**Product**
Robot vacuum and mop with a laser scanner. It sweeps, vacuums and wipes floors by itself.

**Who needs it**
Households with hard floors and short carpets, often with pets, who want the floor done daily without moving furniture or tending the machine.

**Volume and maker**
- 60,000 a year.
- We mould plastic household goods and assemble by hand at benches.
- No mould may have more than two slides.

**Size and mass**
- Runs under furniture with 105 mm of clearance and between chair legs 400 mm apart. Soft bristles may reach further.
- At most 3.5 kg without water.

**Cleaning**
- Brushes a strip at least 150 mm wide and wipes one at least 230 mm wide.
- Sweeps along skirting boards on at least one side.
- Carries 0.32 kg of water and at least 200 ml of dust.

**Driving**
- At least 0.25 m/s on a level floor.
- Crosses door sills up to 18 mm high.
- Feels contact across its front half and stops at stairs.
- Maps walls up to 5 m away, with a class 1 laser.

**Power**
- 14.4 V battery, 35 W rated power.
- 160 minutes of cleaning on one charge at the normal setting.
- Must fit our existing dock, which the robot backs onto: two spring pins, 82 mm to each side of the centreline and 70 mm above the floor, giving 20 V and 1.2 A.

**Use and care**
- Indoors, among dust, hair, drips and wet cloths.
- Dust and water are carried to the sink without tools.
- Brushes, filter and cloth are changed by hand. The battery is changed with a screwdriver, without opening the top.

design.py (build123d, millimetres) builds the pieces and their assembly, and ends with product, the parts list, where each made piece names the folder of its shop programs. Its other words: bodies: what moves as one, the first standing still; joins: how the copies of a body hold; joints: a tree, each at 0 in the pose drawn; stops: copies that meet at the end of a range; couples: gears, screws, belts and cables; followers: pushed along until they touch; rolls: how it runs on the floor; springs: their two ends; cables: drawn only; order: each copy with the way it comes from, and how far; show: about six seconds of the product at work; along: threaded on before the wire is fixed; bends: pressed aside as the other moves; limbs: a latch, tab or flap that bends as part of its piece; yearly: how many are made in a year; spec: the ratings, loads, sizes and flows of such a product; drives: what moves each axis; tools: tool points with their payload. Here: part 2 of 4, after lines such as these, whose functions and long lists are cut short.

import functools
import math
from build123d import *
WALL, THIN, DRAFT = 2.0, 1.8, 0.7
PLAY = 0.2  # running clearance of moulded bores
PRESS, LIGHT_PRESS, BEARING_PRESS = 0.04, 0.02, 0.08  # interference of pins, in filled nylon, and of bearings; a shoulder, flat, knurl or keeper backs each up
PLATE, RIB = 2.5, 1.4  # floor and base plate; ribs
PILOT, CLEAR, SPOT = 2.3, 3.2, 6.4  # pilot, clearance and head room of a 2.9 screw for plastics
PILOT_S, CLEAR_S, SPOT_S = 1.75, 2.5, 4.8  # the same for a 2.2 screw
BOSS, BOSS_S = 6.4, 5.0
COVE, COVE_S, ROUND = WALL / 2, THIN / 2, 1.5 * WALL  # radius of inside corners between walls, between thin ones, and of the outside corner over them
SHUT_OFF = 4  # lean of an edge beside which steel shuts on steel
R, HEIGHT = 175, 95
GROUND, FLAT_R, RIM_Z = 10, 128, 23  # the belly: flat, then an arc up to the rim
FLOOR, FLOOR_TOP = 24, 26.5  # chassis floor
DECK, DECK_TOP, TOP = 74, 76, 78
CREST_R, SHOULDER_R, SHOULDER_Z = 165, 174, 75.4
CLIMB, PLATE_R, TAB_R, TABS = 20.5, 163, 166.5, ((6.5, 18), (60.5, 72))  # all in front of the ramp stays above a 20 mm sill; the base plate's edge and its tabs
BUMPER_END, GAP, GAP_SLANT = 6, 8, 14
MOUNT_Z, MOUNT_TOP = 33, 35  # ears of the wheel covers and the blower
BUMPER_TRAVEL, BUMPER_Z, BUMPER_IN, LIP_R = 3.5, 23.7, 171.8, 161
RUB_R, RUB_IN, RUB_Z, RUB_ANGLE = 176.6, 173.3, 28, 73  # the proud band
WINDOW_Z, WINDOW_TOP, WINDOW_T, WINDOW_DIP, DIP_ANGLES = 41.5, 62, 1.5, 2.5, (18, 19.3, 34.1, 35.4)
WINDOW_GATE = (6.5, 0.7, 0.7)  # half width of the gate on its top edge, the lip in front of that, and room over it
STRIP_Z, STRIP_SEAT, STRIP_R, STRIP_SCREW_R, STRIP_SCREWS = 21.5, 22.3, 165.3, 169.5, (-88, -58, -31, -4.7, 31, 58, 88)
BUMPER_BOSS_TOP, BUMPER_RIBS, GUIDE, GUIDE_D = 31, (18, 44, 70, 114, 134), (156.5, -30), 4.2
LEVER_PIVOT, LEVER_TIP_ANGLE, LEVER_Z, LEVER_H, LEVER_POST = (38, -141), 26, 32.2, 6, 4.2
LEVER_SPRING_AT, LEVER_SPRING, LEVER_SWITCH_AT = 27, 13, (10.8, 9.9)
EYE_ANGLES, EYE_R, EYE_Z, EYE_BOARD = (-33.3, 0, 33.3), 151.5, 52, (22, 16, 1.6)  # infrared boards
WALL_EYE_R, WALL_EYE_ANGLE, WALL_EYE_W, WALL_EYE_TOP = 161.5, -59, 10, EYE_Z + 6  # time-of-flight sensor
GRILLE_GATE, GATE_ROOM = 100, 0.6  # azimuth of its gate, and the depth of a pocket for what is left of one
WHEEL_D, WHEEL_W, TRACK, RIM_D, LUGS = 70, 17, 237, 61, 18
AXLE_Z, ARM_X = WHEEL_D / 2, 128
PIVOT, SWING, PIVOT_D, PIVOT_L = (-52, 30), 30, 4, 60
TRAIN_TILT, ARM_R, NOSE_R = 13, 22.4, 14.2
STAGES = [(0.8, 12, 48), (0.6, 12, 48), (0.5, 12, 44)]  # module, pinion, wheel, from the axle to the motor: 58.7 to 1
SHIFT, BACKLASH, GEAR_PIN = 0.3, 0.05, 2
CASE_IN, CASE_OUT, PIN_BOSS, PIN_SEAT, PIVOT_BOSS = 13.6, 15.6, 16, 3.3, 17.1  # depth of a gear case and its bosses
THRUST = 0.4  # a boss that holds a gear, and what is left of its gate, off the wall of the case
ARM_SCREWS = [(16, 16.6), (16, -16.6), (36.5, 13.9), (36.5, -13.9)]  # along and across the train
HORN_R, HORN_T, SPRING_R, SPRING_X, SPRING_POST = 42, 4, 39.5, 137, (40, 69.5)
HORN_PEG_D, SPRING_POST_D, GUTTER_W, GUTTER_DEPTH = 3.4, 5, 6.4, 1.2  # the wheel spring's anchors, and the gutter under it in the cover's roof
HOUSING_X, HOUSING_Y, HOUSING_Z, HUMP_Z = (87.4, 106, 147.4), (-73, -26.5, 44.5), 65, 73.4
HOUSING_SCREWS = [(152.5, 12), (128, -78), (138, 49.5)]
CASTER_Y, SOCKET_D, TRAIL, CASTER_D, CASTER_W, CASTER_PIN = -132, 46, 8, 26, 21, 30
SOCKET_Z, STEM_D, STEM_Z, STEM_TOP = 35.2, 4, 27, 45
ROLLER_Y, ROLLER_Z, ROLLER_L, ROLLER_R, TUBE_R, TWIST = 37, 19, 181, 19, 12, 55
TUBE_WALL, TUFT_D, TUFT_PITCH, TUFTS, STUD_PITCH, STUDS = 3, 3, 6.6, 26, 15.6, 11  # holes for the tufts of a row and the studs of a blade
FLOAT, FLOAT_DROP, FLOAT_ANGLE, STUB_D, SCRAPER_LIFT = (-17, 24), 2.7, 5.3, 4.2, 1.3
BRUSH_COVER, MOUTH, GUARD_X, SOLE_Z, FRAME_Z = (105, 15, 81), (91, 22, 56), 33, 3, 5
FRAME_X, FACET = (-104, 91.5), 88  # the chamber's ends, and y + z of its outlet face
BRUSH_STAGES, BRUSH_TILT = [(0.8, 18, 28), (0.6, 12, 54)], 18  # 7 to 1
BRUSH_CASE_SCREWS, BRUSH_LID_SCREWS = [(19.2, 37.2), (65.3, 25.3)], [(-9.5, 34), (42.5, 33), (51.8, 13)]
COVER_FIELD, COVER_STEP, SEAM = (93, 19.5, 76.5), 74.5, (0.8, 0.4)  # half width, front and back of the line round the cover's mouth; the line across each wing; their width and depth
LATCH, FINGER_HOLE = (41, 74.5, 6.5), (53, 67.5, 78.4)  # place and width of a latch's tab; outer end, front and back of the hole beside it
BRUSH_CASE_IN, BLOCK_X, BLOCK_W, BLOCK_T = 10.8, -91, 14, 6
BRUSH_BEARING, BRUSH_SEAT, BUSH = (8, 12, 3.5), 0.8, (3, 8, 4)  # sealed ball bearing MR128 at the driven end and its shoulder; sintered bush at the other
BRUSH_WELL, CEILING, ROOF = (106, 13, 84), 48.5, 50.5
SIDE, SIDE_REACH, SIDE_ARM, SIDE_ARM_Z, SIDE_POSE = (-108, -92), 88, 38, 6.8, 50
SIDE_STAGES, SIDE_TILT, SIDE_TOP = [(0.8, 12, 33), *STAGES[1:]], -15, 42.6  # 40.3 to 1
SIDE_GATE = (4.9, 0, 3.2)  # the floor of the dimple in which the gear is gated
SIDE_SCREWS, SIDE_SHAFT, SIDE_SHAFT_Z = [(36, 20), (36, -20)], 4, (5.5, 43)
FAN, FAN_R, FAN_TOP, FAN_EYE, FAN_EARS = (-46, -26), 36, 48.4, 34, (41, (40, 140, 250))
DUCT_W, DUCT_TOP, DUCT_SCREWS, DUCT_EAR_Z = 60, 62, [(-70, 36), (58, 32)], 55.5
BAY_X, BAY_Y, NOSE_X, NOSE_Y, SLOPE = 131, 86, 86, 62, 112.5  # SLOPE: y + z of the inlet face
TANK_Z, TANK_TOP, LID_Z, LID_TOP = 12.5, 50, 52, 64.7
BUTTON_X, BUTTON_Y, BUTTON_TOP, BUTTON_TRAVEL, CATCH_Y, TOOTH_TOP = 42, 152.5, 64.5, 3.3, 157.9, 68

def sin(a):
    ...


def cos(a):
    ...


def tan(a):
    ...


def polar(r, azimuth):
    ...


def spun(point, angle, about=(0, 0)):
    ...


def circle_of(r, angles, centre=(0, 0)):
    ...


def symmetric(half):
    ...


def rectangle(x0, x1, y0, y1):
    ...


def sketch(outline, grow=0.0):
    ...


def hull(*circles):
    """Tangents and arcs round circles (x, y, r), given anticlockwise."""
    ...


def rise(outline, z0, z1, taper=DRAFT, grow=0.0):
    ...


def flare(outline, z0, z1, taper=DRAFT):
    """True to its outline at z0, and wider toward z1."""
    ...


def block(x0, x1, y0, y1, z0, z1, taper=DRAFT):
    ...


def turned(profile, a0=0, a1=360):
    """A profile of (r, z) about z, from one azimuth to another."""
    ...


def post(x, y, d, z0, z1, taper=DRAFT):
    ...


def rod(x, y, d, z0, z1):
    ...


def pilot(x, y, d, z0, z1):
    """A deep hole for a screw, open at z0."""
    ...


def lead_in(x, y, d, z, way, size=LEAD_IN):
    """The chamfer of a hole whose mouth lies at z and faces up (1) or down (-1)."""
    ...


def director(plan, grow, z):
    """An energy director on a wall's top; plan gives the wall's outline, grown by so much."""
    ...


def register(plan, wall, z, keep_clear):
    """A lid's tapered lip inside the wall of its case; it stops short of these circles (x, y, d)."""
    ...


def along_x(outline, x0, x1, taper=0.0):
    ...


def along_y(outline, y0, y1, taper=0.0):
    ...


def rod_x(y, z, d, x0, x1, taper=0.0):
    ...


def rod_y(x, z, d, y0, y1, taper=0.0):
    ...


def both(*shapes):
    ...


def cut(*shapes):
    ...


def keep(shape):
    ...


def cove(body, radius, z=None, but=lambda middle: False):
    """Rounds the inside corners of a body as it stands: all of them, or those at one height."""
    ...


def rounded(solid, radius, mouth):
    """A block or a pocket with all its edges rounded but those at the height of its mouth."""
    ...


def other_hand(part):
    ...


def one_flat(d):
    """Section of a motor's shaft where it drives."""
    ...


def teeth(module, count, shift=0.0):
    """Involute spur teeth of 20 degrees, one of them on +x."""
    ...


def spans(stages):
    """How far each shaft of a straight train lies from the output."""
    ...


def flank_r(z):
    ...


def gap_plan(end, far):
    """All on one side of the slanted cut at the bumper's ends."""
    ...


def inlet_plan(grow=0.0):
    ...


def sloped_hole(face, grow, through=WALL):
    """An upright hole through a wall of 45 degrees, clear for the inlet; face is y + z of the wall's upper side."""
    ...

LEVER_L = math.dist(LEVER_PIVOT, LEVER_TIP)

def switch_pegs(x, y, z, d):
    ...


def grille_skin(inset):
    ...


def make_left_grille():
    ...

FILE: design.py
def make_right_grille():
    return other_hand(make_left_grille())


def window_room(inset, bevel):
    """The window's band and its two dips; its edges lean by bevel over the thickness."""
    low, high, x = WINDOW_Z + inset, WINDOW_TOP - inset, [R * sin(a) for a in DIP_ANGLES]
    layer = lambda z0, z1, *angles: turned([(flank_r(z0) - WINDOW_T, z0), (180, z0 + 5 * bevel), (180, z1 - 5 * bevel), (flank_r(z1) - WINDOW_T, z1)], *angles)
    dip = along_y([(x[0] + inset - 3, low + 2), (x[1] + inset, low - WINDOW_DIP), (x[2] - inset, low - WINDOW_DIP), (x[3] - inset + 2, low + 2)], 0, -200)
    with BuildPart() as room:
        add([layer(low, high, -RUB_ANGLE + 0.7 + inset / 3, RUB_ANGLE - 0.7 - inset / 3), *both(layer(low - 5, low + 2, 10, 45) & dip)])
    return room.part


def sensor_openings():
    """Behind the window."""
    places = [(*polar(172.5, a), 9) for a in EYE_ANGLES] + [(*polar(172.5, WALL_EYE_ANGLE), 4)]
    return [along_y(rectangle(x - half, x + half, EYE_Z - 6, EYE_Z + 6), y - 12, y + 12, 1.5) for x, y, half in places]


def gate_relief():
    """A slot from behind, for what is left of the window's gate."""
    half, lip, room = WINDOW_GATE
    return along_y(rectangle(-half - 1, half + 1, WINDOW_TOP - 1, WINDOW_TOP + room), 6 - R, lip - flank_r(WINDOW_TOP), 1.5)


def make_bumper():
    lip = DECK + 0.5
    with BuildPart() as bumper:
        add(turned([(BUMPER_IN, BUMPER_Z), (R, BUMPER_Z), (SHOULDER_R, SHOULDER_Z), (CREST_R, TOP), (LIP_R + 0.1, 76.9), (LIP_R, lip), (171.15, 73.6)], -100, 100))
        cove(bumper, COVE)
        add(turned([(174, BUMPER_Z), (R, BUMPER_Z), (RUB_R, RUB_Z), (RUB_R - 0.2, WINDOW_Z), (174, WINDOW_Z)], -80, 80) & rise([(0, 0), polar(300, -RUB_ANGLE), (0, -400), polar(300, RUB_ANGLE)], BUMPER_Z, TOP))
        keep(rise(gap_plan(BUMPER_END, -200), BUMPER_Z, TOP + 1))
        cut(post(0, 0, 2 * RUB_IN + 0.2, BUMPER_Z, 37.3) & rise(symmetric([(161, -R), (163, -40)]), BUMPER_Z, TOP), window_room(0, -0.07))
        cut(rise(symmetric([(BUMPER_IN + 0.1, -12), (BUMPER_IN + 0.4, 12)]), BUMPER_Z, 73.55))  # the ends run straight inside
        add([Rot(0, 0, a) * rise(hull((0, -STRIP_SCREW_R, 2.6), (0, -172.6, 1.9)), BUMPER_Z, BUMPER_BOSS_TOP) for a in STRIP_SCREWS])
        add(both(*[along_y(rectangle(x - 0.8, x + 0.8, 39, 70), *[-math.sqrt(r ** 2 - x ** 2) for r in (174, 167)], DRAFT) & turned(rectangle(169, 172.3, 38, 71), 0, 90) for x in BUMPER_RIBS]))
        cut(*[rod(*polar(STRIP_SCREW_R, a), PILOT_S, BUMPER_Z, BUMPER_BOSS_TOP) for a in STRIP_SCREWS])
        cut(*sensor_openings(), gate_relief())
    return bumper.part


def make_bumper_window():
    with BuildPart() as window:
        add(window_room(0.15, 0))
        keep(grille_skin(0))
        cut(*both(*[turned([(172.5, z - s * 0.03), (176, z - s * 0.03), (176, z + s * 0.3)], 52, 80) for z, s in ((WINDOW_Z + 0.15, 1), (WINDOW_TOP - 0.15, -1))]))  # draft
    return window.part


def make_bumper_strip():
    with BuildPart() as strip:
        add(turned([(STRIP_R, BUMPER_Z), (STRIP_R + 0.1, STRIP_Z), (172.3, STRIP_Z), (172.5, CLIMB), (173.6, CLIMB), (R, BUMPER_Z - 0.9), (R + 0.05, BUMPER_Z)], -100, 100))
        keep(rise(gap_plan(BUMPER_END, -200), BUMPER_Z, 18))
        add(both(rise(hull((*GUIDE, 3.6), (167, GUIDE[1] - 1.5, 3.6)), BUMPER_Z, STRIP_Z, 2), post(*GUIDE, GUIDE_D, BUMPER_Z - 1, FLOOR_TOP + 0.6, 0)))
        for x, y in (polar(STRIP_SCREW_R, a) for a in STRIP_SCREWS):
            cut(rod(x, y, CLEAR, STRIP_Z - 1, BUMPER_Z), post(x, y, 5.2, STRIP_Z - 0.1, STRIP_SEAT, 3))  # wide, as the strip is long
    return strip.part


def make_bumper_lever():
    """Turned over, it serves the other side."""
    with BuildPart() as lever:
        for z in (LEVER_H / 2, -LEVER_H / 2):
            add([post(0, 0, 8, 0, z, 1), block(0, LEVER_L, -1, 2, 0, z, 1), post(LEVER_L, 0, 6, 0, z, 1)])
        add(rod_y(LEVER_SPRING_AT, 0, 3.4, 1, 4))  # guides the spring
        cut(rod(0, 0, LEVER_POST + PLAY, -4, 4), rod(LEVER_L, 0, 2.6, -4, 4))
    return lever.part


# Wheel modules

HEADING = 180 - TRAIN_TILT
SHAFTS = [spun((s, 0), HEADING) for s in spans(STAGES)]
ARM_PIVOT = (PIVOT[0], PIVOT[1] - AXLE_Z)
HORN = Pos(*ARM_PIVOT) * Rot(0, 0, SWING / 2)
HORN_PLAN, HORN_Z = rectangle(-HORN_T / 2, HORN_T / 2, 30.4, HORN_R), 5
MOTOR_SCREWS, PINION_Z, BRUSH_PINION_Z = 8.5, (3, 7.6), (5.6, 10.4)
SWITCH_AT = (119, PIVOT[0] + (HOUSING_Z + 4.5 - PIVOT[1]) * tan(SWING / 2) + HORN_T / 2 / cos(SWING / 2) + 6.1)  # pressed at full drop


def arm_plan():
    return hull((0, 0, ARM_R), (*SHAFTS[3], NOSE_R))


def motor_screws(at, heading, pitch=MOTOR_SCREWS):
    return circle_of(pitch, (heading + 90, heading - 90), at)


def pinion_keeper(x, y):
    return post(x, y, 3.2, CASE_IN + 0.5, PINION_Z[1] + 0.7, 1)


def make_left_gear_arm():
    screws = [spun(p, HEADING) for p in ARM_SCREWS]
    with BuildPart() as arm:
        add(flare(arm_plan(), CASE_IN / 2, CASE_IN) + rise(arm_plan(), CASE_IN / 2, 0))
        add([post(*ARM_PIVOT, 8.8, CASE_IN, HOUSING_X[0] + 2.3 - ARM_X), post(0, 0, 23, 0.5, -5.3)])
        add([HORN * rise(HORN_PLAN, HORN_Z, -6), HORN * post(0, SPRING_R, HORN_PEG_D, 4, 12)])
        cove(arm, COVE, 0, but=lambda p: math.hypot(p.X, p.Y) > ARM_R)
        cut(rounded(rise(arm_plan(), CASE_IN + 0.01, WALL, grow=-1.65), COVE_S, CASE_IN + 0.01))
        add([post(x, y, 4.8, 1, CASE_IN) for x, y in screws] + [post(*ARM_PIVOT, 8.4, 1, CASE_IN)] + [post(x, y, 4.6, 1, PIN_SEAT, 2) for x, y in SHAFTS[1:3]])
        cut(rod(0, 0, 19 - BEARING_PRESS, -4, 3), post(0, 0, 16, -3, -6, 2), rod(*ARM_PIVOT, PIVOT_D + PLAY, -40, 20), post(*ARM_PIVOT, 5.5, CASE_IN, HOUSING_X[0] + 6.3 - ARM_X, 0.6), rod(*SHAFTS[3], 6.6, -1, 3),  # seat of bearing 6800
            *[rod(x, y, GEAR_PIN - LIGHT_PRESS, 1, 4) for x, y in SHAFTS[1:3]], *[rod(x, y, 2.8, -1, 3) for x, y in motor_screws(SHAFTS[3], HEADING)],
            *[pilot(x, y, PILOT_S, CASE_IN, 5) for x, y in screws])
        cut(lead_in(0, 0, 19 - BEARING_PRESS, WALL, 1, 0.6), *[lead_in(x, y, GEAR_PIN, PIN_SEAT, 1, 0.3) for x, y in SHAFTS[1:3]])
    return arm.part


def make_right_gear_arm():
    return other_hand(make_left_gear_arm())


def make_left_arm_lid():
    screws = [spun(p, HEADING) for p in ARM_SCREWS]
    with BuildPart() as lid:
        add([rise(arm_plan(), CASE_IN, CASE_OUT, 3, 0.08), post(*ARM_PIVOT, 8.8, CASE_IN, PIVOT_BOSS), post(0, 0, 11, CASE_IN, PIN_BOSS + 0.4, 3)])
        add([post(x, y, 5.4, CASE_IN, PIN_BOSS, 3) for x, y in SHAFTS[1:3]] + [post(x, y, 7.4, CASE_IN, CASE_OUT, 3) for x, y in screws] + [pinion_keeper(*SHAFTS[3])])
        add(register(arm_plan(), 1.65, CASE_IN, [*[(x, y, 7.4) for x, y in screws], (*ARM_PIVOT, 11), (*SHAFTS[1], 31)]))
        cut(rod(0, 0, 7 + PLAY, 0, 20), rod(*ARM_PIVOT, PIVOT_D + PLAY, 0, 20), *[rod(x, y, GEAR_PIN + 0.05, 0, 15.3) for x, y in SHAFTS[1:3]],
            *[f for x, y in screws for f in (rod(x, y, CLEAR_S, 0, 20), post(x, y, SPOT_S, CASE_OUT + 0.1, CASE_IN + 1.2, 3))])
        cut(lead_in(0, 0, 7 + PLAY, CASE_IN, -1), lead_in(*ARM_PIVOT, PIVOT_D + PLAY, PIVOT_BOSS, 1), *[lead_in(x, y, GEAR_PIN, CASE_IN, -1) for x, y in SHAFTS[1:3]])
    return lid.part


def make_right_arm_lid():
    return other_hand(make_left_arm_lid())


def pivot_holes():
    """The pin slips through the outer wall and the arm, and is pressed into the inner wall until it is flush."""
    inner, _, outer = HOUSING_X
    mouth = Plane.YZ * lead_in(*PIVOT, PIVOT_D + 0.05, outer, 1, 0.5)
    return [rod_x(*PIVOT, PIVOT_D - PRESS, inner - 3, inner + 3), rod_x(*PIVOT, PIVOT_D + 0.05, outer - 3, outer + 3) + mouth]


def housing(inset, top):
    x0, x1, x2 = HOUSING_X
    y0, y1, y2 = HOUSING_Y
    return rise([(x0, y0), (x2, y0), (x2, y2), (x1, y2), (x1, y1), (x0, y1)], FLOOR_TOP, top, grow=-inset)


def hump(inset):
    return block(HOUSING_X[1] + 0.8 + inset, ARM_X + 2.3 - inset, -26 + inset, 26 - inset, HOUSING_Z - WALL - inset, HUMP_Z - inset)


def housing_notches():
    """The brush well is the lower part of the inner wall; the motor's leads leave at the front."""
    x0, x1, _ = HOUSING_X
    y0, y1, y2 = HOUSING_Y
    return [flare(rectangle(x1 - 0.6, x1 + WALL + 0.6, y1, y2), ROOF + 0.2, FLOOR_TOP - 1, SHUT_OFF), flare(rectangle(x0 + 5, x0 + 12, y0, y0 + 3), 52, FLOOR_TOP - 1, SHUT_OFF)]


def horn_slot(grow=0.0):
    """The horn stops at both of its ends."""
    reach = (HOUSING_Z - PIVOT[1]) * tan(SWING / 2) + HORN_T / 2 / cos(SWING / 2)
    return flare(sketch(rectangle(ARM_X - 6.5, SPRING_X + 3.6, PIVOT[0] - reach, PIVOT[0] + reach), grow), HOUSING_Z, HOUSING_Z - 2 * WALL, 2)


def spring_gutter(wall=0.0):
    """The roof is sunk under the wheel spring's coils, from the horn's slot to the post."""
    plan = rectangle(SPRING_X - GUTTER_W / 2, SPRING_X + GUTTER_W / 2, PIVOT[0], SPRING_POST[0] - SPRING_POST_D)
    return rise(plan, HOUSING_Z - wall, HOUSING_Z - wall - GUTTER_DEPTH, 45, wall * tan(45 / 2))


HOUSING_NECKS = [(x + dx, y + dy) for (x, y), (dx, dy) in zip(HOUSING_SCREWS, ((-3, 0), (0, 3), (0, -3)))]  # between each ear and the wall


def make_left_wheel_cover():
    well, leads = housing_notches()
    with BuildPart() as cover:
        add([rounded(housing(0, HOUSING_Z), ROUND, FLOOR_TOP), rounded(hump(0), THIN + COVE_S, HOUSING_Z - WALL)])
        cove(cover, COVE_S, HOUSING_Z)
        add([post(x, y, 7.6, MOUNT_Z, MOUNT_TOP, 2) for x, y in HOUSING_SCREWS] + [block(x - 3, x + 3, y - 3, y + 3, MOUNT_Z, MOUNT_TOP, 2) for x, y in HOUSING_NECKS])
        cut(rounded(housing(WALL, HOUSING_Z - WALL), COVE, FLOOR_TOP), rounded(hump(THIN), COVE_S, HOUSING_Z - WALL - THIN))
        add(spring_gutter(WALL))
        cut(well & block(0, R, HOUSING_Y[1] + 0.4, R, FLOOR_TOP - 1, HOUSING_Z), leads, horn_slot(), spring_gutter())
        add([post(SPRING_X, SPRING_POST[0], SPRING_POST_D, HOUSING_Z - 1, HUMP_Z), *switch_pegs(*SWITCH_AT, HOUSING_Z, 2 + PRESS)])
        cove(cover, WALL / 4, but=lambda p: p.Z < HOUSING_Z - 1 or math.dist((p.X, p.Y), (SPRING_X, SPRING_POST[0])) > SPRING_POST_D / 2)
        cut(post(SPRING_X, SPRING_POST[0], SPRING_POST_D / 2, HUMP_Z, HOUSING_Z + 1))
        cut(*[rod(x, y, CLEAR, MOUNT_Z - 1, MOUNT_TOP + 1) for x, y in HOUSING_SCREWS], *pivot_holes())
    return cover.part


def make_right_wheel_cover():
    return other_hand(make_left_wheel_cover())


def web(r0, r1, z0, z1):
    """A pocket that thins a gear to its web."""
    return turned([(r0, z0), (r1, z0), (r1 - 0.3, z1), (r0 + 0.3, z1)])


def make_motor_pinion():
    with BuildPart() as pinion:
        add(rise(teeth(*STAGES[2][:2], SHIFT), *PINION_Z, 0))
        cut(rise(one_flat(2 - PRESS), 0, 9, 0), lead_in(0, 0, 2, PINION_Z[0], -1, 0.3))
    return pinion.part


def make_first_gear():
    with BuildPart() as gear:
        add([rise(teeth(STAGES[2][0], STAGES[2][2], -SHIFT), 3.6, 7, 0), rise(teeth(*STAGES[1][:2], SHIFT), 7, CASE_IN - 0.2, 0), post(0, 0, 5, 4, PIN_SEAT + 0.15, 2)])
        cut(web(2.8, 8.8, 3.5, 5.2), rod(0, 0, GEAR_PIN + PLAY, 0, CASE_IN))
    return gear.part


def make_second_gear():
    with BuildPart() as gear:
        add([rise(teeth(STAGES[1][0], STAGES[1][2], -SHIFT), 8.8, 12.6, 0), rise(teeth(*STAGES[0][:2], SHIFT), WALL + 0.2, 8.8, 0), post(0, 0, 5.4, 12, CASE_IN - 0.2, 2)])
        cut(web(3, 11.8, 12.7, 10.8), post(0, 0, 5.2, WALL, PIN_SEAT + 0.2, 3), rod(0, 0, GEAR_PIN + PLAY, 0, CASE_IN))
    return gear.part


def two_flats(d, across):
    with BuildSketch() as plan:
        Circle(d / 2)
        Rectangle(d + 1, across, mode=Mode.INTERSECT)
    return plan.sketch


def make_axle_gear():
    with BuildPart() as gear:
        add(rise(teeth(STAGES[0][0], STAGES[0][2], -SHIFT), 2.6, 8.2, 0))
        add(turned([(0, -3.8), (4.6, -3.8), (5 + BEARING_PRESS / 2, -3.4), (5 + BEARING_PRESS / 2, 1), (6.2, 1), (6.3, 2.7), (4.8, 2.7), (4.7, CASE_IN - 0.3), (3.5, CASE_IN - 0.3), (3.5, 15.9), (3.2, 16.2), (0, 16.2)]))  # seat of bearing 6800
        add([rise(two_flats(8, 6.2), -3.8, -12.2), rise(two_flats(8, 6.2), -12.2, -12.8, 35, -8.4 * tan(DRAFT))])
        cut(web(5, 16.2, 8.3, 5.2), rod(0, 0, PILOT, -13, -3), post(0, 0, 4.4, 16.3, -3.2))
        for z in (2.6, 5.2):
            cove(gear, COVE, z)
    return gear.part


WHEEL_IN = TRACK / 2 - WHEEL_W / 2 - ARM_X


def make_wheel_hub():
    out = WHEEL_IN + WHEEL_W
    with BuildPart() as hub:
        add(turned([(3.2, WHEEL_IN), (RIM_D / 2 - 0.1, WHEEL_IN), (RIM_D / 2 + 0.15, out), (RIM_D / 2 - 1.7, out), (RIM_D / 2 - 2, WHEEL_IN + WALL), (6.3, WHEEL_IN + WALL), (6.1, -4), (0, -4),
                    (0, -15), (3.1, -15)]))
        cove(hub, COVE, WHEEL_IN + WALL)
        with PolarLocations(0, 6, 30):
            add(block(5, RIM_D / 2 - 1, -0.65, 0.65, WHEEL_IN + 1, -8))
        cut(rise(two_flats(8.1, 6.3), -3.9, -12.8), rise(two_flats(8.1, 6.3), -3.9, -4.6, 45, 0.6), rod(0, 0, CLEAR, -16, -10))
        cut(block(-3.7, 3.7, -1.2, 1.2, -12.7, -12.8 - GATE_ROOM, 10))  # room for what is left of the axle gear's gate
    return hub.part


def make_tyre():
    out, middle = WHEEL_IN + WHEEL_W, WHEEL_IN + WHEEL_W / 2
    with BuildPart() as tyre:
        add(turned([(RIM_D / 2 - 0.1, WHEEL_IN), (34.3, WHEEL_IN), (34.85, WHEEL_IN + 0.8), (WHEEL_D / 2, middle - 1), (33, middle - 1), (33, middle + 1), (WHEEL_D / 2, middle + 1), (34.85, out - 0.8),
                    (34.3, out), (RIM_D / 2 + 0.15, out)]))
        for start, z, end in ((0, WHEEL_IN - 0.1, middle - 0.9), (180 / LUGS, out + 0.1, middle + 0.9)):  # two rows of blocks, half a pitch apart
            with PolarLocations(0, LUGS, start):
                cut(block(32.8, 37, -1.8, 1.8, z, end, 1))
    return tyre.part


def spring(outer, wire, length):
    # the room that the coils fill, with that of a tension spring's hooks included
    with BuildPart() as coil:
        add(turned(rectangle(outer / 2 - wire, outer / 2, 0, length)))
    return coil.part


HORN_PEG = spun((PIVOT[0], PIVOT[1] + SPRING_R), SWING / 2, PIVOT)
SPRING_FROM, SPRING_TO = (HORN_PEG[0] - HORN_PEG_D / 2, HORN_PEG[1]), (SPRING_POST[0] + SPRING_POST_D / 2, SPRING_POST[1])  # the hooks bear on the far sides of peg and post
SPRINGS = {  # outside, wire, coils, free and fitted length
    "wheel": (7.8, 0.7, 36.25, 37.5, round(math.dist(SPRING_FROM, SPRING_TO), 2)),  # lengths inside the hooks; the quarter coil crosses them, for a level peg and an upright post
    "bumper": (4.8, 0.4, 8, 16.5, LEVER_SPRING),
    "button": (6, 0.45, 6, 16, round(BUTTON_TOP - THIN - LID_Z, 2))}


def make_wheel_spring():
    return spring(*SPRINGS["wheel"][:2], SPRINGS["wheel"][4])


def make_bumper_spring():
    return spring(*SPRINGS["bumper"][:2], SPRINGS["bumper"][4])


def make_button_spring():
    return spring(*SPRINGS["button"][:2], SPRINGS["button"][4])



def caster_hood(t):
    return along_x([(-TRAIL - 13.7 - t, GROUND - 1), (-TRAIL - 13.5 - t, 19.5 + 0.4 * t), (-TRAIL - 6 - 0.4 * t, STEM_Z + t), (-TRAIL + 13.5 + t, STEM_Z + t), (-TRAIL + 13.8 + t, GROUND - 1)], -20, 20) \
        & block(-CASTER_W / 2 - 0.4 - t, CASTER_W / 2 + 0.4 + t, -40, 40, GROUND - 1, 40)


def caster_dish(t):
    """Its leading edge rides onto a sill."""
    return Pos(0, -TRAIL) * turned([(0, GROUND + t), (25 - 0.4 * t, GROUND + t), (35 - 0.4 * t, GROUND + 10 + t), (0, GROUND + 10 + t)])


def make_caster_fork():
    end, side = CASTER_PIN / 2 + 0.15, 1.55 - TRAIL
    with BuildPart() as fork:
        add([post(0, 0, SOCKET_D, GROUND, GROUND + 7) & caster_dish(0) - caster_dish(WALL), rounded(caster_hood(1.5), 1.5 + COVE_S, GROUND - 1), post(0, 0, 8.6, STEM_Z + 1, SOCKET_Z)])
        cove(fork, COVE_S, but=lambda p: p.Z < GROUND + 1.5)
        add(both(block(11, 12.8, -TRAIL - 3.2, -TRAIL + 3.2, GROUND, CASTER_D / 2 + 3.3), block(end, end + 1.5, -TRAIL - 2.5, -TRAIL + 0.7, GROUND, CASTER_D / 2 + 1)))
        keep(post(0, 0, SOCKET_D - 1, GROUND, SOCKET_Z + 1))
        cut(rounded(caster_hood(0), COVE_S, GROUND - 1) & post(0, 0, SOCKET_D - 3.2, GROUND - 1, SOCKET_Z), rod(0, 0, STEM_D - PRESS, 20, 40), block(-end, end, side - 3.1, side, GROUND - 1, CASTER_D / 2 + 1.5, 0))
        # at each end of the axle a tongue in the disc snaps under it
        cut(*both(rise([(12.8, side - 0.8), (19.5, side - 0.8), (19.5, side), (13.6, side), (13.6, side + 1), (19.5, side + 1), (19.5, side + 1.8), (12.8, side + 1.8)], GROUND - 1, GROUND + WALL + COVE_S, 0)))
        add(both(along_x([(side + 0.1, GROUND), (side - 0.5, GROUND + 1.3), (side - 0.5, GROUND + 1.9), (side + 0.1, GROUND + WALL)], 13.6, end - 0.1)))
    return fork.part


def make_caster_roller():
    half, r = CASTER_W / 2, CASTER_D / 2
    with BuildPart() as roller:
        with BuildSketch(Plane.XZ):
            with BuildLine():
                ThreePointArc((r - 3.6, -half), (r, 0), (r - 3.6, half))
                Polyline((r - 3.6, half), (1.66, half), (1.55, 0), (1.66, -half), (r - 3.6, -half))
            make_face()
        revolve(axis=Axis.Z)
        for s in (1, -1):
            cut(turned([(3.6, s * half), (r - 4.9, s * half), (r - 5.1, s * 1), (3.8, s * 1)]))
    return roller.part


STEM_PROFILE = [(0, STEM_Z - 1.3), (3, STEM_Z - 1.3), (3.3, STEM_Z - 1), (3.3, STEM_Z), (STEM_D / 2, STEM_Z), (STEM_D / 2, STEM_TOP + 2), (STEM_D / 2 - 0.4, STEM_TOP + 2.4), (0, STEM_TOP + 2.4)]
STEM_GROOVE = (3.2, STEM_TOP + 0.15, STEM_TOP + 0.8)  # for a retaining washer DIN 6799


def make_caster_stem():
    with BuildPart() as stem:
        add(turned(STEM_PROFILE))
        cut(turned(rectangle(STEM_GROOVE[0] / 2, 3, *STEM_GROOVE[1:])))
    return stem.part


# Side brush drive; its own frame has z downward from the motor's seat

SIDE_SHAFTS = spans(SIDE_STAGES)


def side_plan():
    return hull((0, 0, 17), (SIDE_SHAFTS[1], 0, 17.3), (SIDE_SHAFTS[3], 0, 13.4), (SIDE_SHAFTS[1], 0, 17.3))


def make_side_gear_case():
    with BuildPart() as case:
        add(rise(side_plan(), CASE_IN, 0))
        add([rise(hull((x, y, 3.6), (x, y * 0.7, 3.6)), CASE_IN, CASE_IN - WALL, 2) for x, y in SIDE_SCREWS] + [post(0, 0, 7.4, 1, -1.8)])
        cut(rounded(rise(side_plan(), CASE_IN + 0.01, WALL, grow=-THIN), COVE_S, CASE_IN + 0.01))
        add([post(x, 0, 4.6, 1, PIN_SEAT, 2) for x in SIDE_SHAFTS[1:3]] + [post(0, 0, 6.8, 1, WALL + THRUST, 2)])
        cut(rod(0, 0, SIDE_SHAFT + PLAY, -0.7, 3), rod(SIDE_SHAFTS[3], 0, 6.6, -1, 3), *[rod(x, 0, GEAR_PIN - LIGHT_PRESS, 1, 4) for x in SIDE_SHAFTS[1:3]],
            *[rod(x, y, 2.8, -1, 3) for x, y in motor_screws((SIDE_SHAFTS[3], 0), 0)], *[rod(x, y, CLEAR, 5, CASE_IN) for x, y in SIDE_SCREWS])
        cut(lead_in(0, 0, SIDE_SHAFT + PLAY, WALL + THRUST, 1, 0.3), *[lead_in(x, 0, GEAR_PIN, PIN_SEAT, 1, 0.3) for x in SIDE_SHAFTS[1:3]])
    return case.part


def make_side_gear_lid():
    with BuildPart() as lid:
        add([rise(side_plan(), CASE_IN, CASE_OUT, 3), post(0, 0, 8.1, CASE_IN, SIDE_TOP - 15), pinion_keeper(SIDE_SHAFTS[3], 0)])
        add([rise(hull((x, y, 3.6), (x, y * 0.7, 3.6)), CASE_IN, CASE_OUT, 3) for x, y in SIDE_SCREWS] + [post(x, 0, 5.4, CASE_IN, PIN_BOSS, 3) for x in SIDE_SHAFTS[1:3]])
        cut(rod(0, 0, SIDE_SHAFT + PLAY, 0, 40), post(0, 0, 4.7, CASE_IN, SIDE_TOP - 17.9), *[rod(x, 0, GEAR_PIN + 0.05, 0, 15.3) for x in SIDE_SHAFTS[1:3]], *[rod(x, y, CLEAR, 5, 20) for x, y in SIDE_SCREWS])
        add(register(side_plan(), THIN, CASE_IN, [(SIDE_SHAFTS[1], 0, 34)]))
        cut(*[lead_in(x, 0, GEAR_PIN, CASE_IN, -1) for x in SIDE_SHAFTS[1:3]])
    return lid.part


def make_side_gear():
    with BuildPart() as gear:
        add([rise(teeth(SIDE_STAGES[0][0], SIDE_STAGES[0][2], -SHIFT), 2.6, 8.2, 0), post(0, 0, 5.9, 8, CASE_IN - 0.2)])
        cut(web(4, 10.4, 8.3, 5), rod(0, 0, SIDE_SHAFT - 0.05, 0, CASE_IN), post(0, 0, 4.4, 2, 5.6, 2), post(0, 0, SIDE_SHAFT + 0.5, CASE_IN, CASE_IN - 1, 20))
        cut(post(*SIDE_GATE[:2], 2.6, 2.5, SIDE_GATE[2], 20))
    return gear.part


SIDE_HEX, SIDE_GROOVE = (3.4, 10.5), (3.2, 11.5, 12.7)  # across flats and top of the hexagon; the groove that the brush snaps into


def hexagon(across):
    return circle_of(across / 2 / cos(30), range(0, 360, 60))


def make_side_brush_shaft():
    with BuildPart() as shaft:
        add([rod(0, 0, SIDE_SHAFT, SIDE_HEX[1], SIDE_SHAFT_Z[1]), rise(hexagon(SIDE_HEX[0]), SIDE_SHAFT_Z[0], SIDE_HEX[1], 0)])
        cut(turned(rectangle(SIDE_GROOVE[0] / 2, 3, *SIDE_GROOVE[1:])))
    return shaft.part


def tuft_root():
    return rod_x(0, SIDE_ARM_Z, 2.4, SIDE_ARM - 8, SIDE_ARM + 2)


CORE_Z, CORE_R, CORE_FINGER = (4.2, 5.3, 6.8, 7.9), (5, 6.5, 10), (4.4, 5.4, 3)  # underside, flange and pad; boss, pad and flange; a finger's faces and width


def finger_room():
    """Between the socket and the two fingers that reach over it."""
    inner, low, top = CORE_FINGER[0], SIDE_GROOVE[1], SIDE_HEX[1]
    return symmetric([(3.3, top), (3.35, CORE_Z[3]), (inner, CORE_Z[3]), (inner, low), (2.1, low), (1.65, low + 0.45)])


def make_side_brush_core():
    """The hard middle of the side brush: a hexagon socket takes the torque, two fingers snap into the shaft's groove, and the rubber keys through the flange."""
    (z0, z1, z2, z3), (boss, pad, flange), (inner, outer, width), low = CORE_Z, CORE_R, CORE_FINGER, SIDE_GROOVE[1]
    finger = [(inner, z3 - 0.5), (outer, z3 - 0.5), (outer - 0.08, low + 1.5), (2.3, low + 1.5), (1.65, low + 0.85), (1.65, low + 0.45), (2.1, low), (inner, low)]
    with BuildPart() as core:
        add(turned([(0, z0), (boss - 0.05, z0), (boss, z1), (flange, z1), (flange - 0.05, z2), (pad, z2), (pad - 0.05, z3), (0, z3)]))
        add([block(-3.35, 3.35, -3.35, 3.35, z3, SIDE_HEX[1], 1.1), *both(along_y(finger, -width, width) & block(0, 8, -width / 2, width / 2, z3 - 0.5, low + 2))])
        cut(rise(hexagon(SIDE_HEX[0] + 0.05), z0, SIDE_HEX[1], 0), rise(hexagon(SIDE_HEX[0] + 0.05), z0, z0 + 0.5, 45, 0.5))
        with PolarLocations(0, 6, 30):
            cut(block(pad + 1, flange + 1, -1.5, 1.5, z2 + 0.1, z1 - 0.1, 2))
    return core.part


def make_side_brush_hub():
    """Soft arms, moulded round the core and the tufts."""
    z0, *_, z3 = CORE_Z
    with BuildPart() as hub:
        add(turned([(CORE_R[0] - 1, z0), (11.5, z0), (13.5, SIDE_ARM_Z), (13.2, 12), (11.4, 12), (11.2, z3), (CORE_R[0] - 1, z3)]))
        with PolarLocations(0, 3):
            add(rod_x(0, SIDE_ARM_Z, 5.2, 11.8, SIDE_ARM, 0.8))
            cut(tuft_root())
        cut(make_side_brush_core())
    return hub.part


def make_side_bristles():
    """A tuft of nylon, bent and spread by the floor."""
    rows = [(SIDE_ARM + 2, SIDE_ARM_Z, 1.2, 1.2), (47, 5.2, 1.9, 0.8), (56, 2.6, 3, 0.7), (68, 1.1, 4.8, 0.6), (SIDE_REACH, 0.8, 8.5, 0.5)]  # reach, height, half width, half thickness
    with BuildPart() as tuft:
        for x, z, wide, thick in rows:
            with BuildSketch(Plane.YZ.offset(x)):
                with Locations((0, z)):
                    Rectangle(2 * wide, 2 * thick)
        loft()
        add(tuft_root())
        cut(*[rise([(54, y * 0.32), (SIDE_REACH + 1, y - 0.3), (SIDE_REACH + 1, y + 0.3)], -1, 9, 0) for y in (-6.3, -3.8, -1.25, 1.25, 3.8, 6.3)])
    return tuft.part


# Main brush

BRUSH_HEADING = 180 - BRUSH_TILT
BRUSH_SHAFTS = [spun((ROLLER_Y + s, ROLLER_Z), BRUSH_HEADING, (ROLLER_Y, ROLLER_Z)) for s in spans(BRUSH_STAGES)]

CHAMBER = [(15.5, FRAME_Z), (69, FRAME_Z), (68.8, FACET - 68.8), (FACET - 41, 41), (27, 41), (15.8, 29)]
FRONT_HOOKS, FRONT_HOOK_Y, FRONT_CATCH, LATCH_Z, SHELF_Z = 62, 17.55, 10, 8.5, 14


def front_windows():
    return both(along_y(rectangle(FRONT_HOOKS - 4.5, FRONT_HOOKS + 4.5, FRONT_CATCH - 0.15, FRONT_CATCH + 2.8), 14, 18.2, 2))


def case_screw_holes():
    return [rod_x(y, z, PILOT, FRAME_X[1] + 1, FRAME_X[1] - 9.5) for y, z in BRUSH_CASE_SCREWS]


def chamber_room(wall):
    x0, x1 = FRAME_X
    return along_x(sketch([(y, z if z > FRAME_Z else 0) for y, z in CHAMBER], -wall), x0, x1 + 2) & block(x0 + wall + WALL - THIN, 120, 0, 100, FRAME_Z - 1, 50)


FRAME_ARM = rectangle(FRAME_X[0] + 0.2, FRAME_X[0] + 3.4, FLOAT[0] - 4.5, 17)
FRAME_TABS = [rectangle(x - 6, x + 6, 10, 16.5) for x in (-80, 30)]  # they stop its drop
FRAME_TAB_Z = FLOAT[1] + (GROUND + PLATE - FLOAT[1] + (BRUSH_COVER[1] - 1 - FLOAT[0]) * sin(FLOAT_DROP)) / cos(FLOAT_DROP)
FRAME_CATCH = rectangle(LATCH[0] + 0.15, LATCH[0] + 2.2, 68.5, BRUSH_COVER[2] - 1.5)


def make_brush_frame():
    x0, x1 = FRAME_X
    stop_z = FLOAT[1] + (CEILING - FLOAT[1] - (43 - FLOAT[0]) * sin(FLOAT_ANGLE)) / cos(FLOAT_ANGLE)
    with BuildPart() as frame:
        add(along_x(CHAMBER, x0 - 1, x1))
        add([block(x1 - 9, x1 + 1, 15.85, 22.6, 29, 40.5), block(x1 - 9, x1 + 1, 61, 68.7, 19, 28.8), block(x0, x1 + 1, 68, BRUSH_COVER[2] - 0.5, FRAME_Z, SHELF_Z)])
        keep(block(x0, x1 + 0.25, 0, 100, FRAME_Z, 50) & block(x0 - 1, x1, 0, 100, 0, 50, 0))
        cut(rounded(chamber_room(THIN), COVE_S, FRAME_Z - 1))
        cut(*[block(a, b, 69.2, BRUSH_COVER[2] - 2.3, SHELF_Z + 1, FRAME_Z - 1) for a, b in ((x0 + 2, -57), (-55.3, 55.3), (57, x1 - 2))])
        add(both(rise(FRAME_CATCH, LATCH_Z - 2, LATCH_Z - 0.05)))
        # saddle for the bearing block, pivot arm, and the stops of the float
        add([block(x0 + 1, BLOCK_X, y, y + THIN, 40, ROLLER_Z - 2) for y in (ROLLER_Y - BLOCK_W / 2 - THIN + 0.1, ROLLER_Y + BLOCK_W / 2 - 0.1)])
        add(block(x0 + 1, BLOCK_X, ROLLER_Y - 0.9, ROLLER_Y + 0.9, 40, ROLLER_Z + BLOCK_W / 2 + 0.05))
        cove(frame, COVE_S, but=lambda p: p.X > BLOCK_X - 1 or abs(p.Y - ROLLER_Y) > BLOCK_W / 2 + 0.5 or p.Z < ROLLER_Z + BLOCK_W / 2 + 1)
        add([rise(FRAME_ARM, FLOAT[1], z) for z in (FLOAT[1] + 4.5, FLOAT[1] - 4.5)] + [rod_x(*FLOAT, STUB_D, x0 + 2, -BRUSH_WELL[0] - 3)])
        add([rise(tab, FRAME_TAB_Z, FRAME_TAB_Z + 2.2) for tab in FRAME_TABS] + [block(x - 5, x + 5, 41, 43, 40, stop_z) for x in (-70, 70)])
        cut(sloped_hole(FACET, BOOT_NECK, THIN), *front_windows(), *case_screw_holes())
    return frame.part


def brush_case_plan():
    return hull((*BRUSH_SHAFTS[0], 13.9), (*BRUSH_SHAFTS[1], 18.7), (*BRUSH_SHAFTS[2], 13.9), (*BRUSH_SHAFTS[1], 18.7))


def make_brush_gear_case():
    """Its own frame is (y, z, outward) from the chamber's open end, which it closes."""
    _, outside, width = BRUSH_BEARING
    with BuildPart() as case:
        add([rise(CHAMBER, 0, THIN, 2), rise(rectangle(61, 68.7, 19, 28.8), 0, THIN, 2), rise(brush_case_plan(), 0, BRUSH_CASE_IN, grow=0.13)])
        cut(rounded(rise(brush_case_plan(), BRUSH_CASE_IN + 0.01, THIN, grow=-1.4), COVE_S, BRUSH_CASE_IN + 0.01))
        add([post(y, z, BOSS_S, 1, BRUSH_CASE_IN) for y, z in BRUSH_LID_SCREWS] + [post(*BRUSH_SHAFTS[1], 4.6, 1, PIN_SEAT, 2), post(*BRUSH_SHAFTS[0], outside + 3.4, 1, BRUSH_SEAT + width)])
        cut(rod(*BRUSH_SHAFTS[0], outside - BEARING_PRESS, BRUSH_SEAT, 6), lead_in(*BRUSH_SHAFTS[0], outside - BEARING_PRESS, BRUSH_SEAT + width, 1), lead_in(*BRUSH_SHAFTS[1], GEAR_PIN, PIN_SEAT, 1, 0.3))
        cut(rod(*BRUSH_SHAFTS[0], outside - 1.6, -1, 3), rod(*BRUSH_SHAFTS[2], 10.1, -1, 3), rod(*BRUSH_SHAFTS[1], GEAR_PIN - LIGHT_PRESS, 1, 4),
            *[rod(y, z, 2.8, -1, 3) for y, z in motor_screws(BRUSH_SHAFTS[2], BRUSH_HEADING, 8)], *[rod(y, z, CLEAR, -1, 3) for y, z in BRUSH_CASE_SCREWS],
            *[pilot(y, z, PILOT_S, BRUSH_CASE_IN, 3) for y, z in BRUSH_LID_SCREWS])
    return case.part


def make_brush_gear_lid():
    top = BRUSH_CASE_IN + THIN
    with BuildPart() as lid:
        add([rise(brush_case_plan(), BRUSH_CASE_IN, top, 2), rise(hull((*FLOAT, 4.5), (*BRUSH_SHAFTS[2], 9)), BRUSH_CASE_IN, top, 2)])
        add([post(y, z, 7.2, BRUSH_CASE_IN, top, 2) for y, z in BRUSH_LID_SCREWS] + [post(y, z, 5.4, top - 1, top + 1.4, 2) for y, z in BRUSH_SHAFTS[:2]])
        add([post(*FLOAT, 7, top - 1, BRUSH_WELL[0] - FRAME_X[1] - 0.3), post(*FLOAT, STUB_D + 0.08, top, BRUSH_WELL[0] + 3 - FRAME_X[1])])
        add(post(*BRUSH_SHAFTS[1], 5.2, BRUSH_CASE_IN + 0.5, BRUSH_CASE_IN - THRUST, 3))
        cut(rod(*BRUSH_SHAFTS[0], GEAR_PIN - LIGHT_PRESS, 0, top + 0.5), rod(*BRUSH_SHAFTS[1], GEAR_PIN + 0.05, 0, top + 0.5), post(*FLOAT, 3, BRUSH_CASE_IN - 0.1, top + 0.2),
            *[f for y, z in BRUSH_LID_SCREWS for f in (rod(y, z, CLEAR_S, 0, 20), post(y, z, SPOT_S, top + 0.1, BRUSH_CASE_IN + 1.2, 3))])
        add(register(brush_case_plan(), 1.4, BRUSH_CASE_IN, [*[(y, z, 7.6) for y, z in BRUSH_LID_SCREWS], (*BRUSH_SHAFTS[1], 38)]))
        cut(lead_in(*BRUSH_SHAFTS[0], GEAR_PIN, BRUSH_CASE_IN, -1), lead_in(*BRUSH_SHAFTS[1], GEAR_PIN, BRUSH_CASE_IN - THRUST, -1))
    return lid.part


def make_brush_pinion():
    with BuildPart() as pinion:
        add(rise(teeth(*BRUSH_STAGES[1][:2], SHIFT), *BRUSH_PINION_Z, 0))
        cut(rise(one_flat(2.3 - PRESS), 0, 12, 0), lead_in(0, 0, 2.3, BRUSH_PINION_Z[0], -1, 0.3))
    return pinion.part


def make_brush_cluster_gear():
    with BuildPart() as gear:
        add([rise(teeth(BRUSH_STAGES[1][0], BRUSH_STAGES[1][2], -SHIFT), 7, 10.2, 0), rise(teeth(*BRUSH_STAGES[0][:2]), THIN + 0.5, 7, 0)])
        cut(web(2.6, 13.6, 10.3, 8.8), web(2.6, 4.8, THIN + 0.4, 6.5), rod(0, 0, 7, THIN, PIN_SEAT + 0.2), rod(0, 0, GEAR_PIN + PLAY, 0, 12))
    return gear.part


KEY_W, KEY_END = 5.4, -5.2  # the square that drives the roller


def make_brush_drive_gear():
    """Dished over the seat of its ball bearing, so that the teeth load the bearing in its own plane."""
    bore, outside, width = BRUSH_BEARING
    r, shoulder = (bore + BEARING_PRESS) / 2, BRUSH_SEAT + width
    with BuildPart() as gear:
        add(rise(teeth(BRUSH_STAGES[0][0], BRUSH_STAGES[0][2]), THIN + 0.3, 6.6, 0))
        cut(post(0, 0, outside + 4.4, THIN, shoulder + 0.4, 2))
        add([turned([(0, -0.7), (r - 0.15, -0.7), (r - 0.1, 0.2), (r, BRUSH_SEAT + 0.1), (r, shoulder), (r + 0.6, shoulder), (r + 0.65, shoulder + 0.5), (0, shoulder + 0.5)]),
             block(-KEY_W / 2, KEY_W / 2, -KEY_W / 2, KEY_W / 2, 0, KEY_END)])
        cut(rod(0, 0, GEAR_PIN + PLAY, 0.75, 8), lead_in(0, 0, GEAR_PIN + PLAY, 6.6, 1), rod(0, 0, 1.4, KEY_END + 1.5, 1))  # the step keeps its pin in the lid
    return gear.part


CAP_FLANGE = 2.5
ROW_HALF = ROLLER_L / 2 - CAP_FLANGE - 3.5
BLADE_ROWS, TUFT_ROWS = (0, 180), (90, 270)


def on_row(rows, count, pitch):
    """Places along V-shaped rows of the roller, each with its z axis outward."""
    heights = [(k - (count - 1) / 2) * pitch for k in range(count)]
    return [Pos(0, 0, z) * Rot(0, 0, row + TWIST * (abs(z) / ROW_HALF - 0.5)) * Rot(0, 90, 0) for row in rows for z in heights]


TUFT_PLACES, STUD_PLACES = on_row(TUFT_ROWS, TUFTS, TUFT_PITCH), on_row(BLADE_ROWS, STUDS, STUD_PITCH)


def make_roller_tube():
    with BuildPart() as tube:
        add(turned(rectangle(TUBE_R - TUBE_WALL, TUBE_R, CAP_FLANGE - ROLLER_L / 2, ROLLER_L / 2 - CAP_FLANGE)))
        cut(*[at * rod(0, 0, TUFT_D, TUBE_R - TUBE_WALL - 1, TUBE_R + 1) for at in TUFT_PLACES + STUD_PLACES])
    return tube.part


def roller_cap():
    """A plug for the tube, with a flange that keeps hair off the bearing."""
    r = TUBE_R - TUBE_WALL - 0.1  # room for the solvent bond
    return turned([(0, 0), (TUBE_R + 1, 0), (TUBE_R + 1.1, -CAP_FLANGE), (r + 0.02, -CAP_FLANGE), (r - 0.07, -9), (r - 0.5, -9.6), (r - 1.7, -9.6), (r - 1.9, -CAP_FLANGE + 0.5), (5.4, -CAP_FLANGE + 0.5), (5.2, -8.6), (0, -8.6)])


def make_roller_drive_cap():
    with BuildPart() as cap:
        add(roller_cap())
        cut(flare(rectangle(-KEY_W / 2 - 0.05, KEY_W / 2 + 0.05, -KEY_W / 2 - 0.05, KEY_W / 2 + 0.05), KEY_END, 0.1, 4.5))  # flared, so that the roller swings in
    return cap.part


def make_roller_idle_cap():
    with BuildPart() as cap:
        add(roller_cap())
        cut(rod(0, 0, BUSH[0] - PRESS, -7.5, 1), lead_in(0, 0, BUSH[0], 0, 1))
    return cap.part


def make_bearing_block():
    with BuildPart() as bearing:
        add(block(-BLOCK_W / 2, BLOCK_W / 2, -BLOCK_W / 2, BLOCK_W / 2, 0, BLOCK_T))
        chamfer(bearing.edges().filter_by(lambda e: abs(e.length - BLOCK_T) < 0.1), 2.5)
        cut(rod(0, 0, BUSH[1] - PRESS, 0, BUSH[2]), lead_in(0, 0, BUSH[1], 0, -1), rod(0, 0, 6, 0, BLOCK_T))  # seat of a sintered bush 3 x 8 x 4, and room for the head of the pin that keeps the block on
    return bearing.part


def vee(section):
    """A section about z, twisted from the middle toward both ends."""
    with BuildPart() as row:
        add(Solid.extrude_linear_with_rotation(sketch(section).face(), (0, 0, 0), (0, 0, ROW_HALF), TWIST))
        mirror(about=Plane.XY)
    return row.part


def make_roller_blade():
    """Its studs button through the tube's wall, which sets its V and holds it against a snag."""
    r, inside = TUFT_D / 2, TUBE_R - TUBE_WALL - 0.25
    with BuildSketch() as section:
        with Locations((ROLLER_R, 0)):
            Rectangle(ROLLER_R, 1.3)
        with Locations((TUBE_R, 0)):
            Rectangle(2.4, 4.4)  # foot
        Circle(ROLLER_R, mode=Mode.INTERSECT)
        Circle(TUBE_R + 0.02, mode=Mode.SUBTRACT)
    stud = turned([(0, TUBE_R + 0.6), (r, TUBE_R + 0.6), (r, inside), (r + 0.6, inside), (r + 0.6, inside - 0.5), (r - 0.6, inside - 2.2), (0, inside - 2.2)])
    with BuildPart() as blade:
        add(vee(Rot(0, 0, -TWIST / 2) * section.sketch))
        cut(*[turned(rectangle(13.4, 22, z - 1.6, z + 1.6)) for z in (GUARD_X, -GUARD_X)])  # clears the cover's guards
        add([at * stud for at in STUD_PLACES[:STUDS]])
    return blade.part


def make_roller_bristles():
    """One tuft, folded round its staple and driven into a hole of the tube."""
    root = TUBE_R - TUBE_WALL + 0.2
    with BuildPart() as tuft:
        add(turned([(0, root), (TUFT_D / 2 + PRESS, root), (TUFT_D / 2 + PRESS, TUBE_R), (2, ROLLER_R - 0.15), (0, ROLLER_R - 0.05)]))
    return tuft.part


SCRAPER_Y, SCRAPER_T, SCRAPER_TABS = 59, 1.5, (-70, -35, 0, 35, 70)
TONGUE, TONGUE_W, COVER_RIB = 2, 8, (60, 86, 1.5, 3)  # the front tongues; ends, thickness and height of the ribs that keep them in their windows
LATCH_BOW = [(-6.2, FRAME_Z - 0.5), (-5, FRAME_Z - 0.5), (-4.85, 11.8), (-4.2, 12.5), (-1.9, 12.5), (-1.3, 11.8), (-1.2, SOLE_Z), (-0.1, SOLE_Z), (0, LATCH_Z), (0.7, LATCH_Z), (0.65, LATCH_Z + 0.6),
             (-0.1, 11), (-0.15, 12.4), (-1.4, 13.6), (-4.8, 13.6), (-6.05, 12.4)]


def latch_of(section):
    """A section, measured from the latch's tab, over the latch's width."""
    x, y, width = LATCH
    with BuildPart() as latch:
        add([block(-10, 10, -width / 2, width / 2, FRAME_Z, z, lean) for z, lean in ((0, DRAFT), (20, SHUT_OFF))])
        keep(along_y(section, -width, width))
    return Pos(x, y) * latch.part


def tongue_of(section):
    """A section (y, z) over the width of a front tongue."""
    return along_x(section, 0, BRUSH_COVER[0]) & block(FRONT_HOOKS - TONGUE_W / 2, FRONT_HOOKS + TONGUE_W / 2, 0, 30, FRAME_Z - 0.5, FRONT_CATCH + 3, SHUT_OFF)


def make_brush_cover():
    half, front, back = BRUSH_COVER
    y, z, (x0, x1, thick, high), wall = FRONT_HOOK_Y, FRONT_CATCH, COVER_RIB, back - 2.55
    tongue = [(y, FRAME_Z - 0.5), (y + 1.5, FRAME_Z - 0.5), (y + 1.2, z + 1), (y + 0.4, z + 1.8), (y - TONGUE + 0.5, z + 1.8), (y - TONGUE, z + 1), (y - TONGUE - 0.03, z), (y - 0.1, z)]
    with BuildPart() as cover:
        add(block(-half, half, front, back, FRAME_Z, SOLE_Z, 20))
        cut(*[block(a, b, *MOUTH[1:], SOLE_Z - 0.1, FRAME_Z + 0.1, 3) for a, b in ((-MOUTH[0], -GUARD_X - 0.8), (-GUARD_X + 0.8, GUARD_X - 0.8), (GUARD_X + 0.8, MOUTH[0]))])
        cut(*[block(x - 6, x + 6, SCRAPER_Y - SCRAPER_T / 2 + PRESS / 2, SCRAPER_Y + SCRAPER_T / 2 - PRESS / 2, SOLE_Z - 1, FRAME_Z + 1, 0) for x in SCRAPER_TABS])
        # two bowed latches that finger and thumb pinch together, grips, two front tongues, the locating ribs, and the cradle of the bearing block
        cut(*both(block(LATCH[0] - 5.1, *FINGER_HOLE, SOLE_Z - 0.1, FRAME_Z + 0.1, 3), block(31, LATCH[0] - 4, *FINGER_HOLE[1:], SOLE_Z - 0.1, SOLE_Z + 0.6, 10),
                  block(FRONT_HOOKS - 4.6, FRONT_HOOKS + 4.6, front - 1, FRONT_HOOK_Y, SOLE_Z - 0.1, FRAME_Z + 0.1, 3),
                  *[block(x, x + 1.2, 65, 71, SOLE_Z - 0.1, SOLE_Z + 0.5, 10) for x in (66, 69, 72, 75, 78)]))
        groove = lambda x0, x1, y0, y1: block(x0 - SEAM[0] / 2, x1 + SEAM[0] / 2, y0 - SEAM[0] / 2, y1 + SEAM[0] / 2, SOLE_Z - 0.1, SOLE_Z + SEAM[1], 10)
        field, first, last = COVER_FIELD
        cut(groove(-field, field, first, first), groove(-field, field, last, last), *both(groove(field, field, first, last), groove(field, half, COVER_STEP, COVER_STEP)))
        add(both(latch_of(LATCH_BOW), tongue_of(tongue),
                 along_x([(wall - thick, FRAME_Z - 0.5), (wall, FRAME_Z - 0.5), (wall - 0.04, FRAME_Z + high - 1), (wall - 0.7, FRAME_Z + high), (wall - thick + 0.05, FRAME_Z + high)], 0, half)
                 & block(x0, x1, 60, 90, FRAME_Z - 0.5, FRAME_Z + high + 1, 1)))
        add([block(BLOCK_X - BLOCK_T - 0.8, BLOCK_X - 0.8, ROLLER_Y - 1, ROLLER_Y + 1, FRAME_Z - 1, ROLLER_Z - BLOCK_W / 2 - 0.05), block(BLOCK_X - BLOCK_T - 2.2, BLOCK_X - BLOCK_T + 0.05, ROLLER_Y - 4, ROLLER_Y + 4, FRAME_Z - 1, ROLLER_Z - 3)])
    return cover.part


def make_scraper():
    arrow = symmetric([(5.9, SOLE_Z - 1), (5.9, FRAME_Z + 0.05), (6.7, FRAME_Z + 0.05), (5, FRAME_Z + 2.5)])
    with BuildPart() as lip:
        with BuildSketch():
            add([sketch(rectangle(-MOUTH[0], MOUTH[0], SCRAPER_LIFT, SOLE_Z))] + [Pos(x, 0) * sketch(arrow) for x in SCRAPER_TABS])
        extrude(amount=SCRAPER_T)
    return lip.part


BOOT_L, BOOT_T = (SLOPE - FACET) * cos(45) + 0.1, 1.15
BOOT_LIP = (0.85, 1)  # how far its edge stands off the chassis, and its thickness: the cartridge bends it 0.6, more than its own play, and the suction draws it on
BOOT_NECK, BOOT_END = 0.5, -BOOT_L - THIN - 1.3  # its neck in the brush frame's wall, and the bead inside
BOOT_FOLDS = [(BOOT_LIP[1], 0), (-3.8, 0), (-7.4, 7.5), (-16.2, 0), (-BOOT_L, 0)]  # depth and bulge inside
BOOT_SKIN = [(BOOT_LIP[1], BOOT_T), (-3.75, BOOT_T), (-7.2, 8.35), (-16.2, 0.7), (-BOOT_L, BOOT_T)]  # the same outside: the fold's wall is 0.55


def boot_loft(stations):
    with BuildPart() as body:
        loft([Pos(0, 0, z) * inlet_plan(out) for z, out in stations], ruled=True)
    return body.part


def make_suction_boot():
    """One deep, thin fold of 40 Shore A, which the brush frame's weight can stretch. A flange and a bead button it into the chassis at one end and into the floating brush frame at the other; its dished lip seals on the cartridge."""
    lift, t = BOOT_LIP
    with BuildPart() as boot:
        add([boot_loft([(0, 2.2), (lift, 4.8), (lift + t, 4.75)]), boot_loft(BOOT_SKIN), boot_loft([(-WALL - 0.1, 1.9), (-WALL - 0.5, 1.9), (-WALL - 1.4, 1.4)]),
             rise(inlet_plan(4), -BOOT_L, 1 - BOOT_L, 3)])
        cut(boot_loft(BOOT_FOLDS), boot_loft([(t, 1.8), (lift + t, 4.3)]))
        add([rise(inlet_plan(BOOT_NECK + 0.05), -BOOT_L, -BOOT_L - THIN, 0), rise(inlet_plan(BOOT_NECK + 1.3), -BOOT_L - THIN, BOOT_END, 30)])
        cut(boot_loft([(-BOOT_L, 0), (-BOOT_L - 0.6, BOOT_NECK - 1.05), (BOOT_END, BOOT_NECK - 1.05)]))
    return boot.part


# Air path

def duct_plan():
    x, y = FAN
    with BuildSketch() as plan:
        Polygon((DUCT_W, NOSE_Y), (-DUCT_W, NOSE_Y), (-DUCT_W, 30), spun((x - 24, y), -10, FAN), spun((x + 24, y), -38, FAN), (DUCT_W, 50), align=None)
        with Locations(FAN):
            Circle(24)
    return plan.sketch


DUCT_EARS = [((x, y), (x - math.copysign(14, x), y + 8 * (x > 0))) for x, y in DUCT_SCREWS]  # from each screw to the duct


def duct_mouth():
    return block(-DUCT_W + 2.2, DUCT_W - 2.2, NOSE_Y - 5, NOSE_Y + 0.8, DUCT_TOP + 0.01, ROOF + THIN, SHUT_OFF)


def make_duct():
    with BuildPart() as duct:
        add(rise(duct_plan(), DUCT_TOP, ROOF))
        add([rise(hull((*a, 3.2), (*b, 3.2)), DUCT_EAR_Z + THIN, DUCT_EAR_Z, 2) for a, b in DUCT_EARS])
        cut(rise(duct_plan(), DUCT_TOP + 0.01, ROOF + THIN, grow=-THIN))
        cove(duct, THIN / 3, ROOF + THIN)
        cut(duct_mouth())
        add(director(lambda grow: sketch(duct_plan(), grow), -THIN / 2, DUCT_TOP) - block(-DUCT_W + 2.2, DUCT_W - 2.2, NOSE_Y - 5, NOSE_Y + 2, DUCT_TOP + 1, DUCT_TOP - 1, 2))
        cut(post(*FAN, FAN_EYE, ROOF + THIN + 0.01, ROOF - 1, 3), *[rod(x, y, CLEAR_S, ROOF, DUCT_TOP) for x, y in DUCT_SCREWS])
    return duct.part


def make_duct_lid():
    with BuildPart() as lid:
        add(rise(duct_plan(), DUCT_TOP, DUCT_TOP + 1.6, 2))
        add(rise(duct_plan(), DUCT_TOP + 0.5, DUCT_TOP - 1, 2, -THIN - 0.1))  # tongue that locates it for welding
        cut(rise(duct_plan(), DUCT_TOP - 1.1, DUCT_TOP, 2, -THIN - 1.4), block(-DUCT_W + 3.4, DUCT_W - 3.4, NOSE_Y - 6, NOSE_Y + 2, DUCT_TOP - 1.1, DUCT_TOP, 2))
    return lid.part


def make_blower_gasket():
    with BuildPart() as gasket:
        add(turned(rectangle(FAN_EYE / 2 + 0.5, 23, 0, 3)))
    return gasket.part


def foam_frame(outer, inner, thickness):
    with BuildPart() as gasket:
        with BuildSketch():
            add(sketch(outer))
            add(sketch(inner), mode=Mode.SUBTRACT)
        extrude(amount=thickness)
        fillet(gasket.edges().filter_by(Axis.Z), 1)
    return gasket.part


def centred(length, width):
    return rectangle(-length / 2, length / 2, -width / 2, width / 2)


def make_outlet_gasket():
    return foam_frame(centred(2 * DUCT_W + 2, 13.6), centred(2 * DUCT_W - 6, 7.4), 2.5)
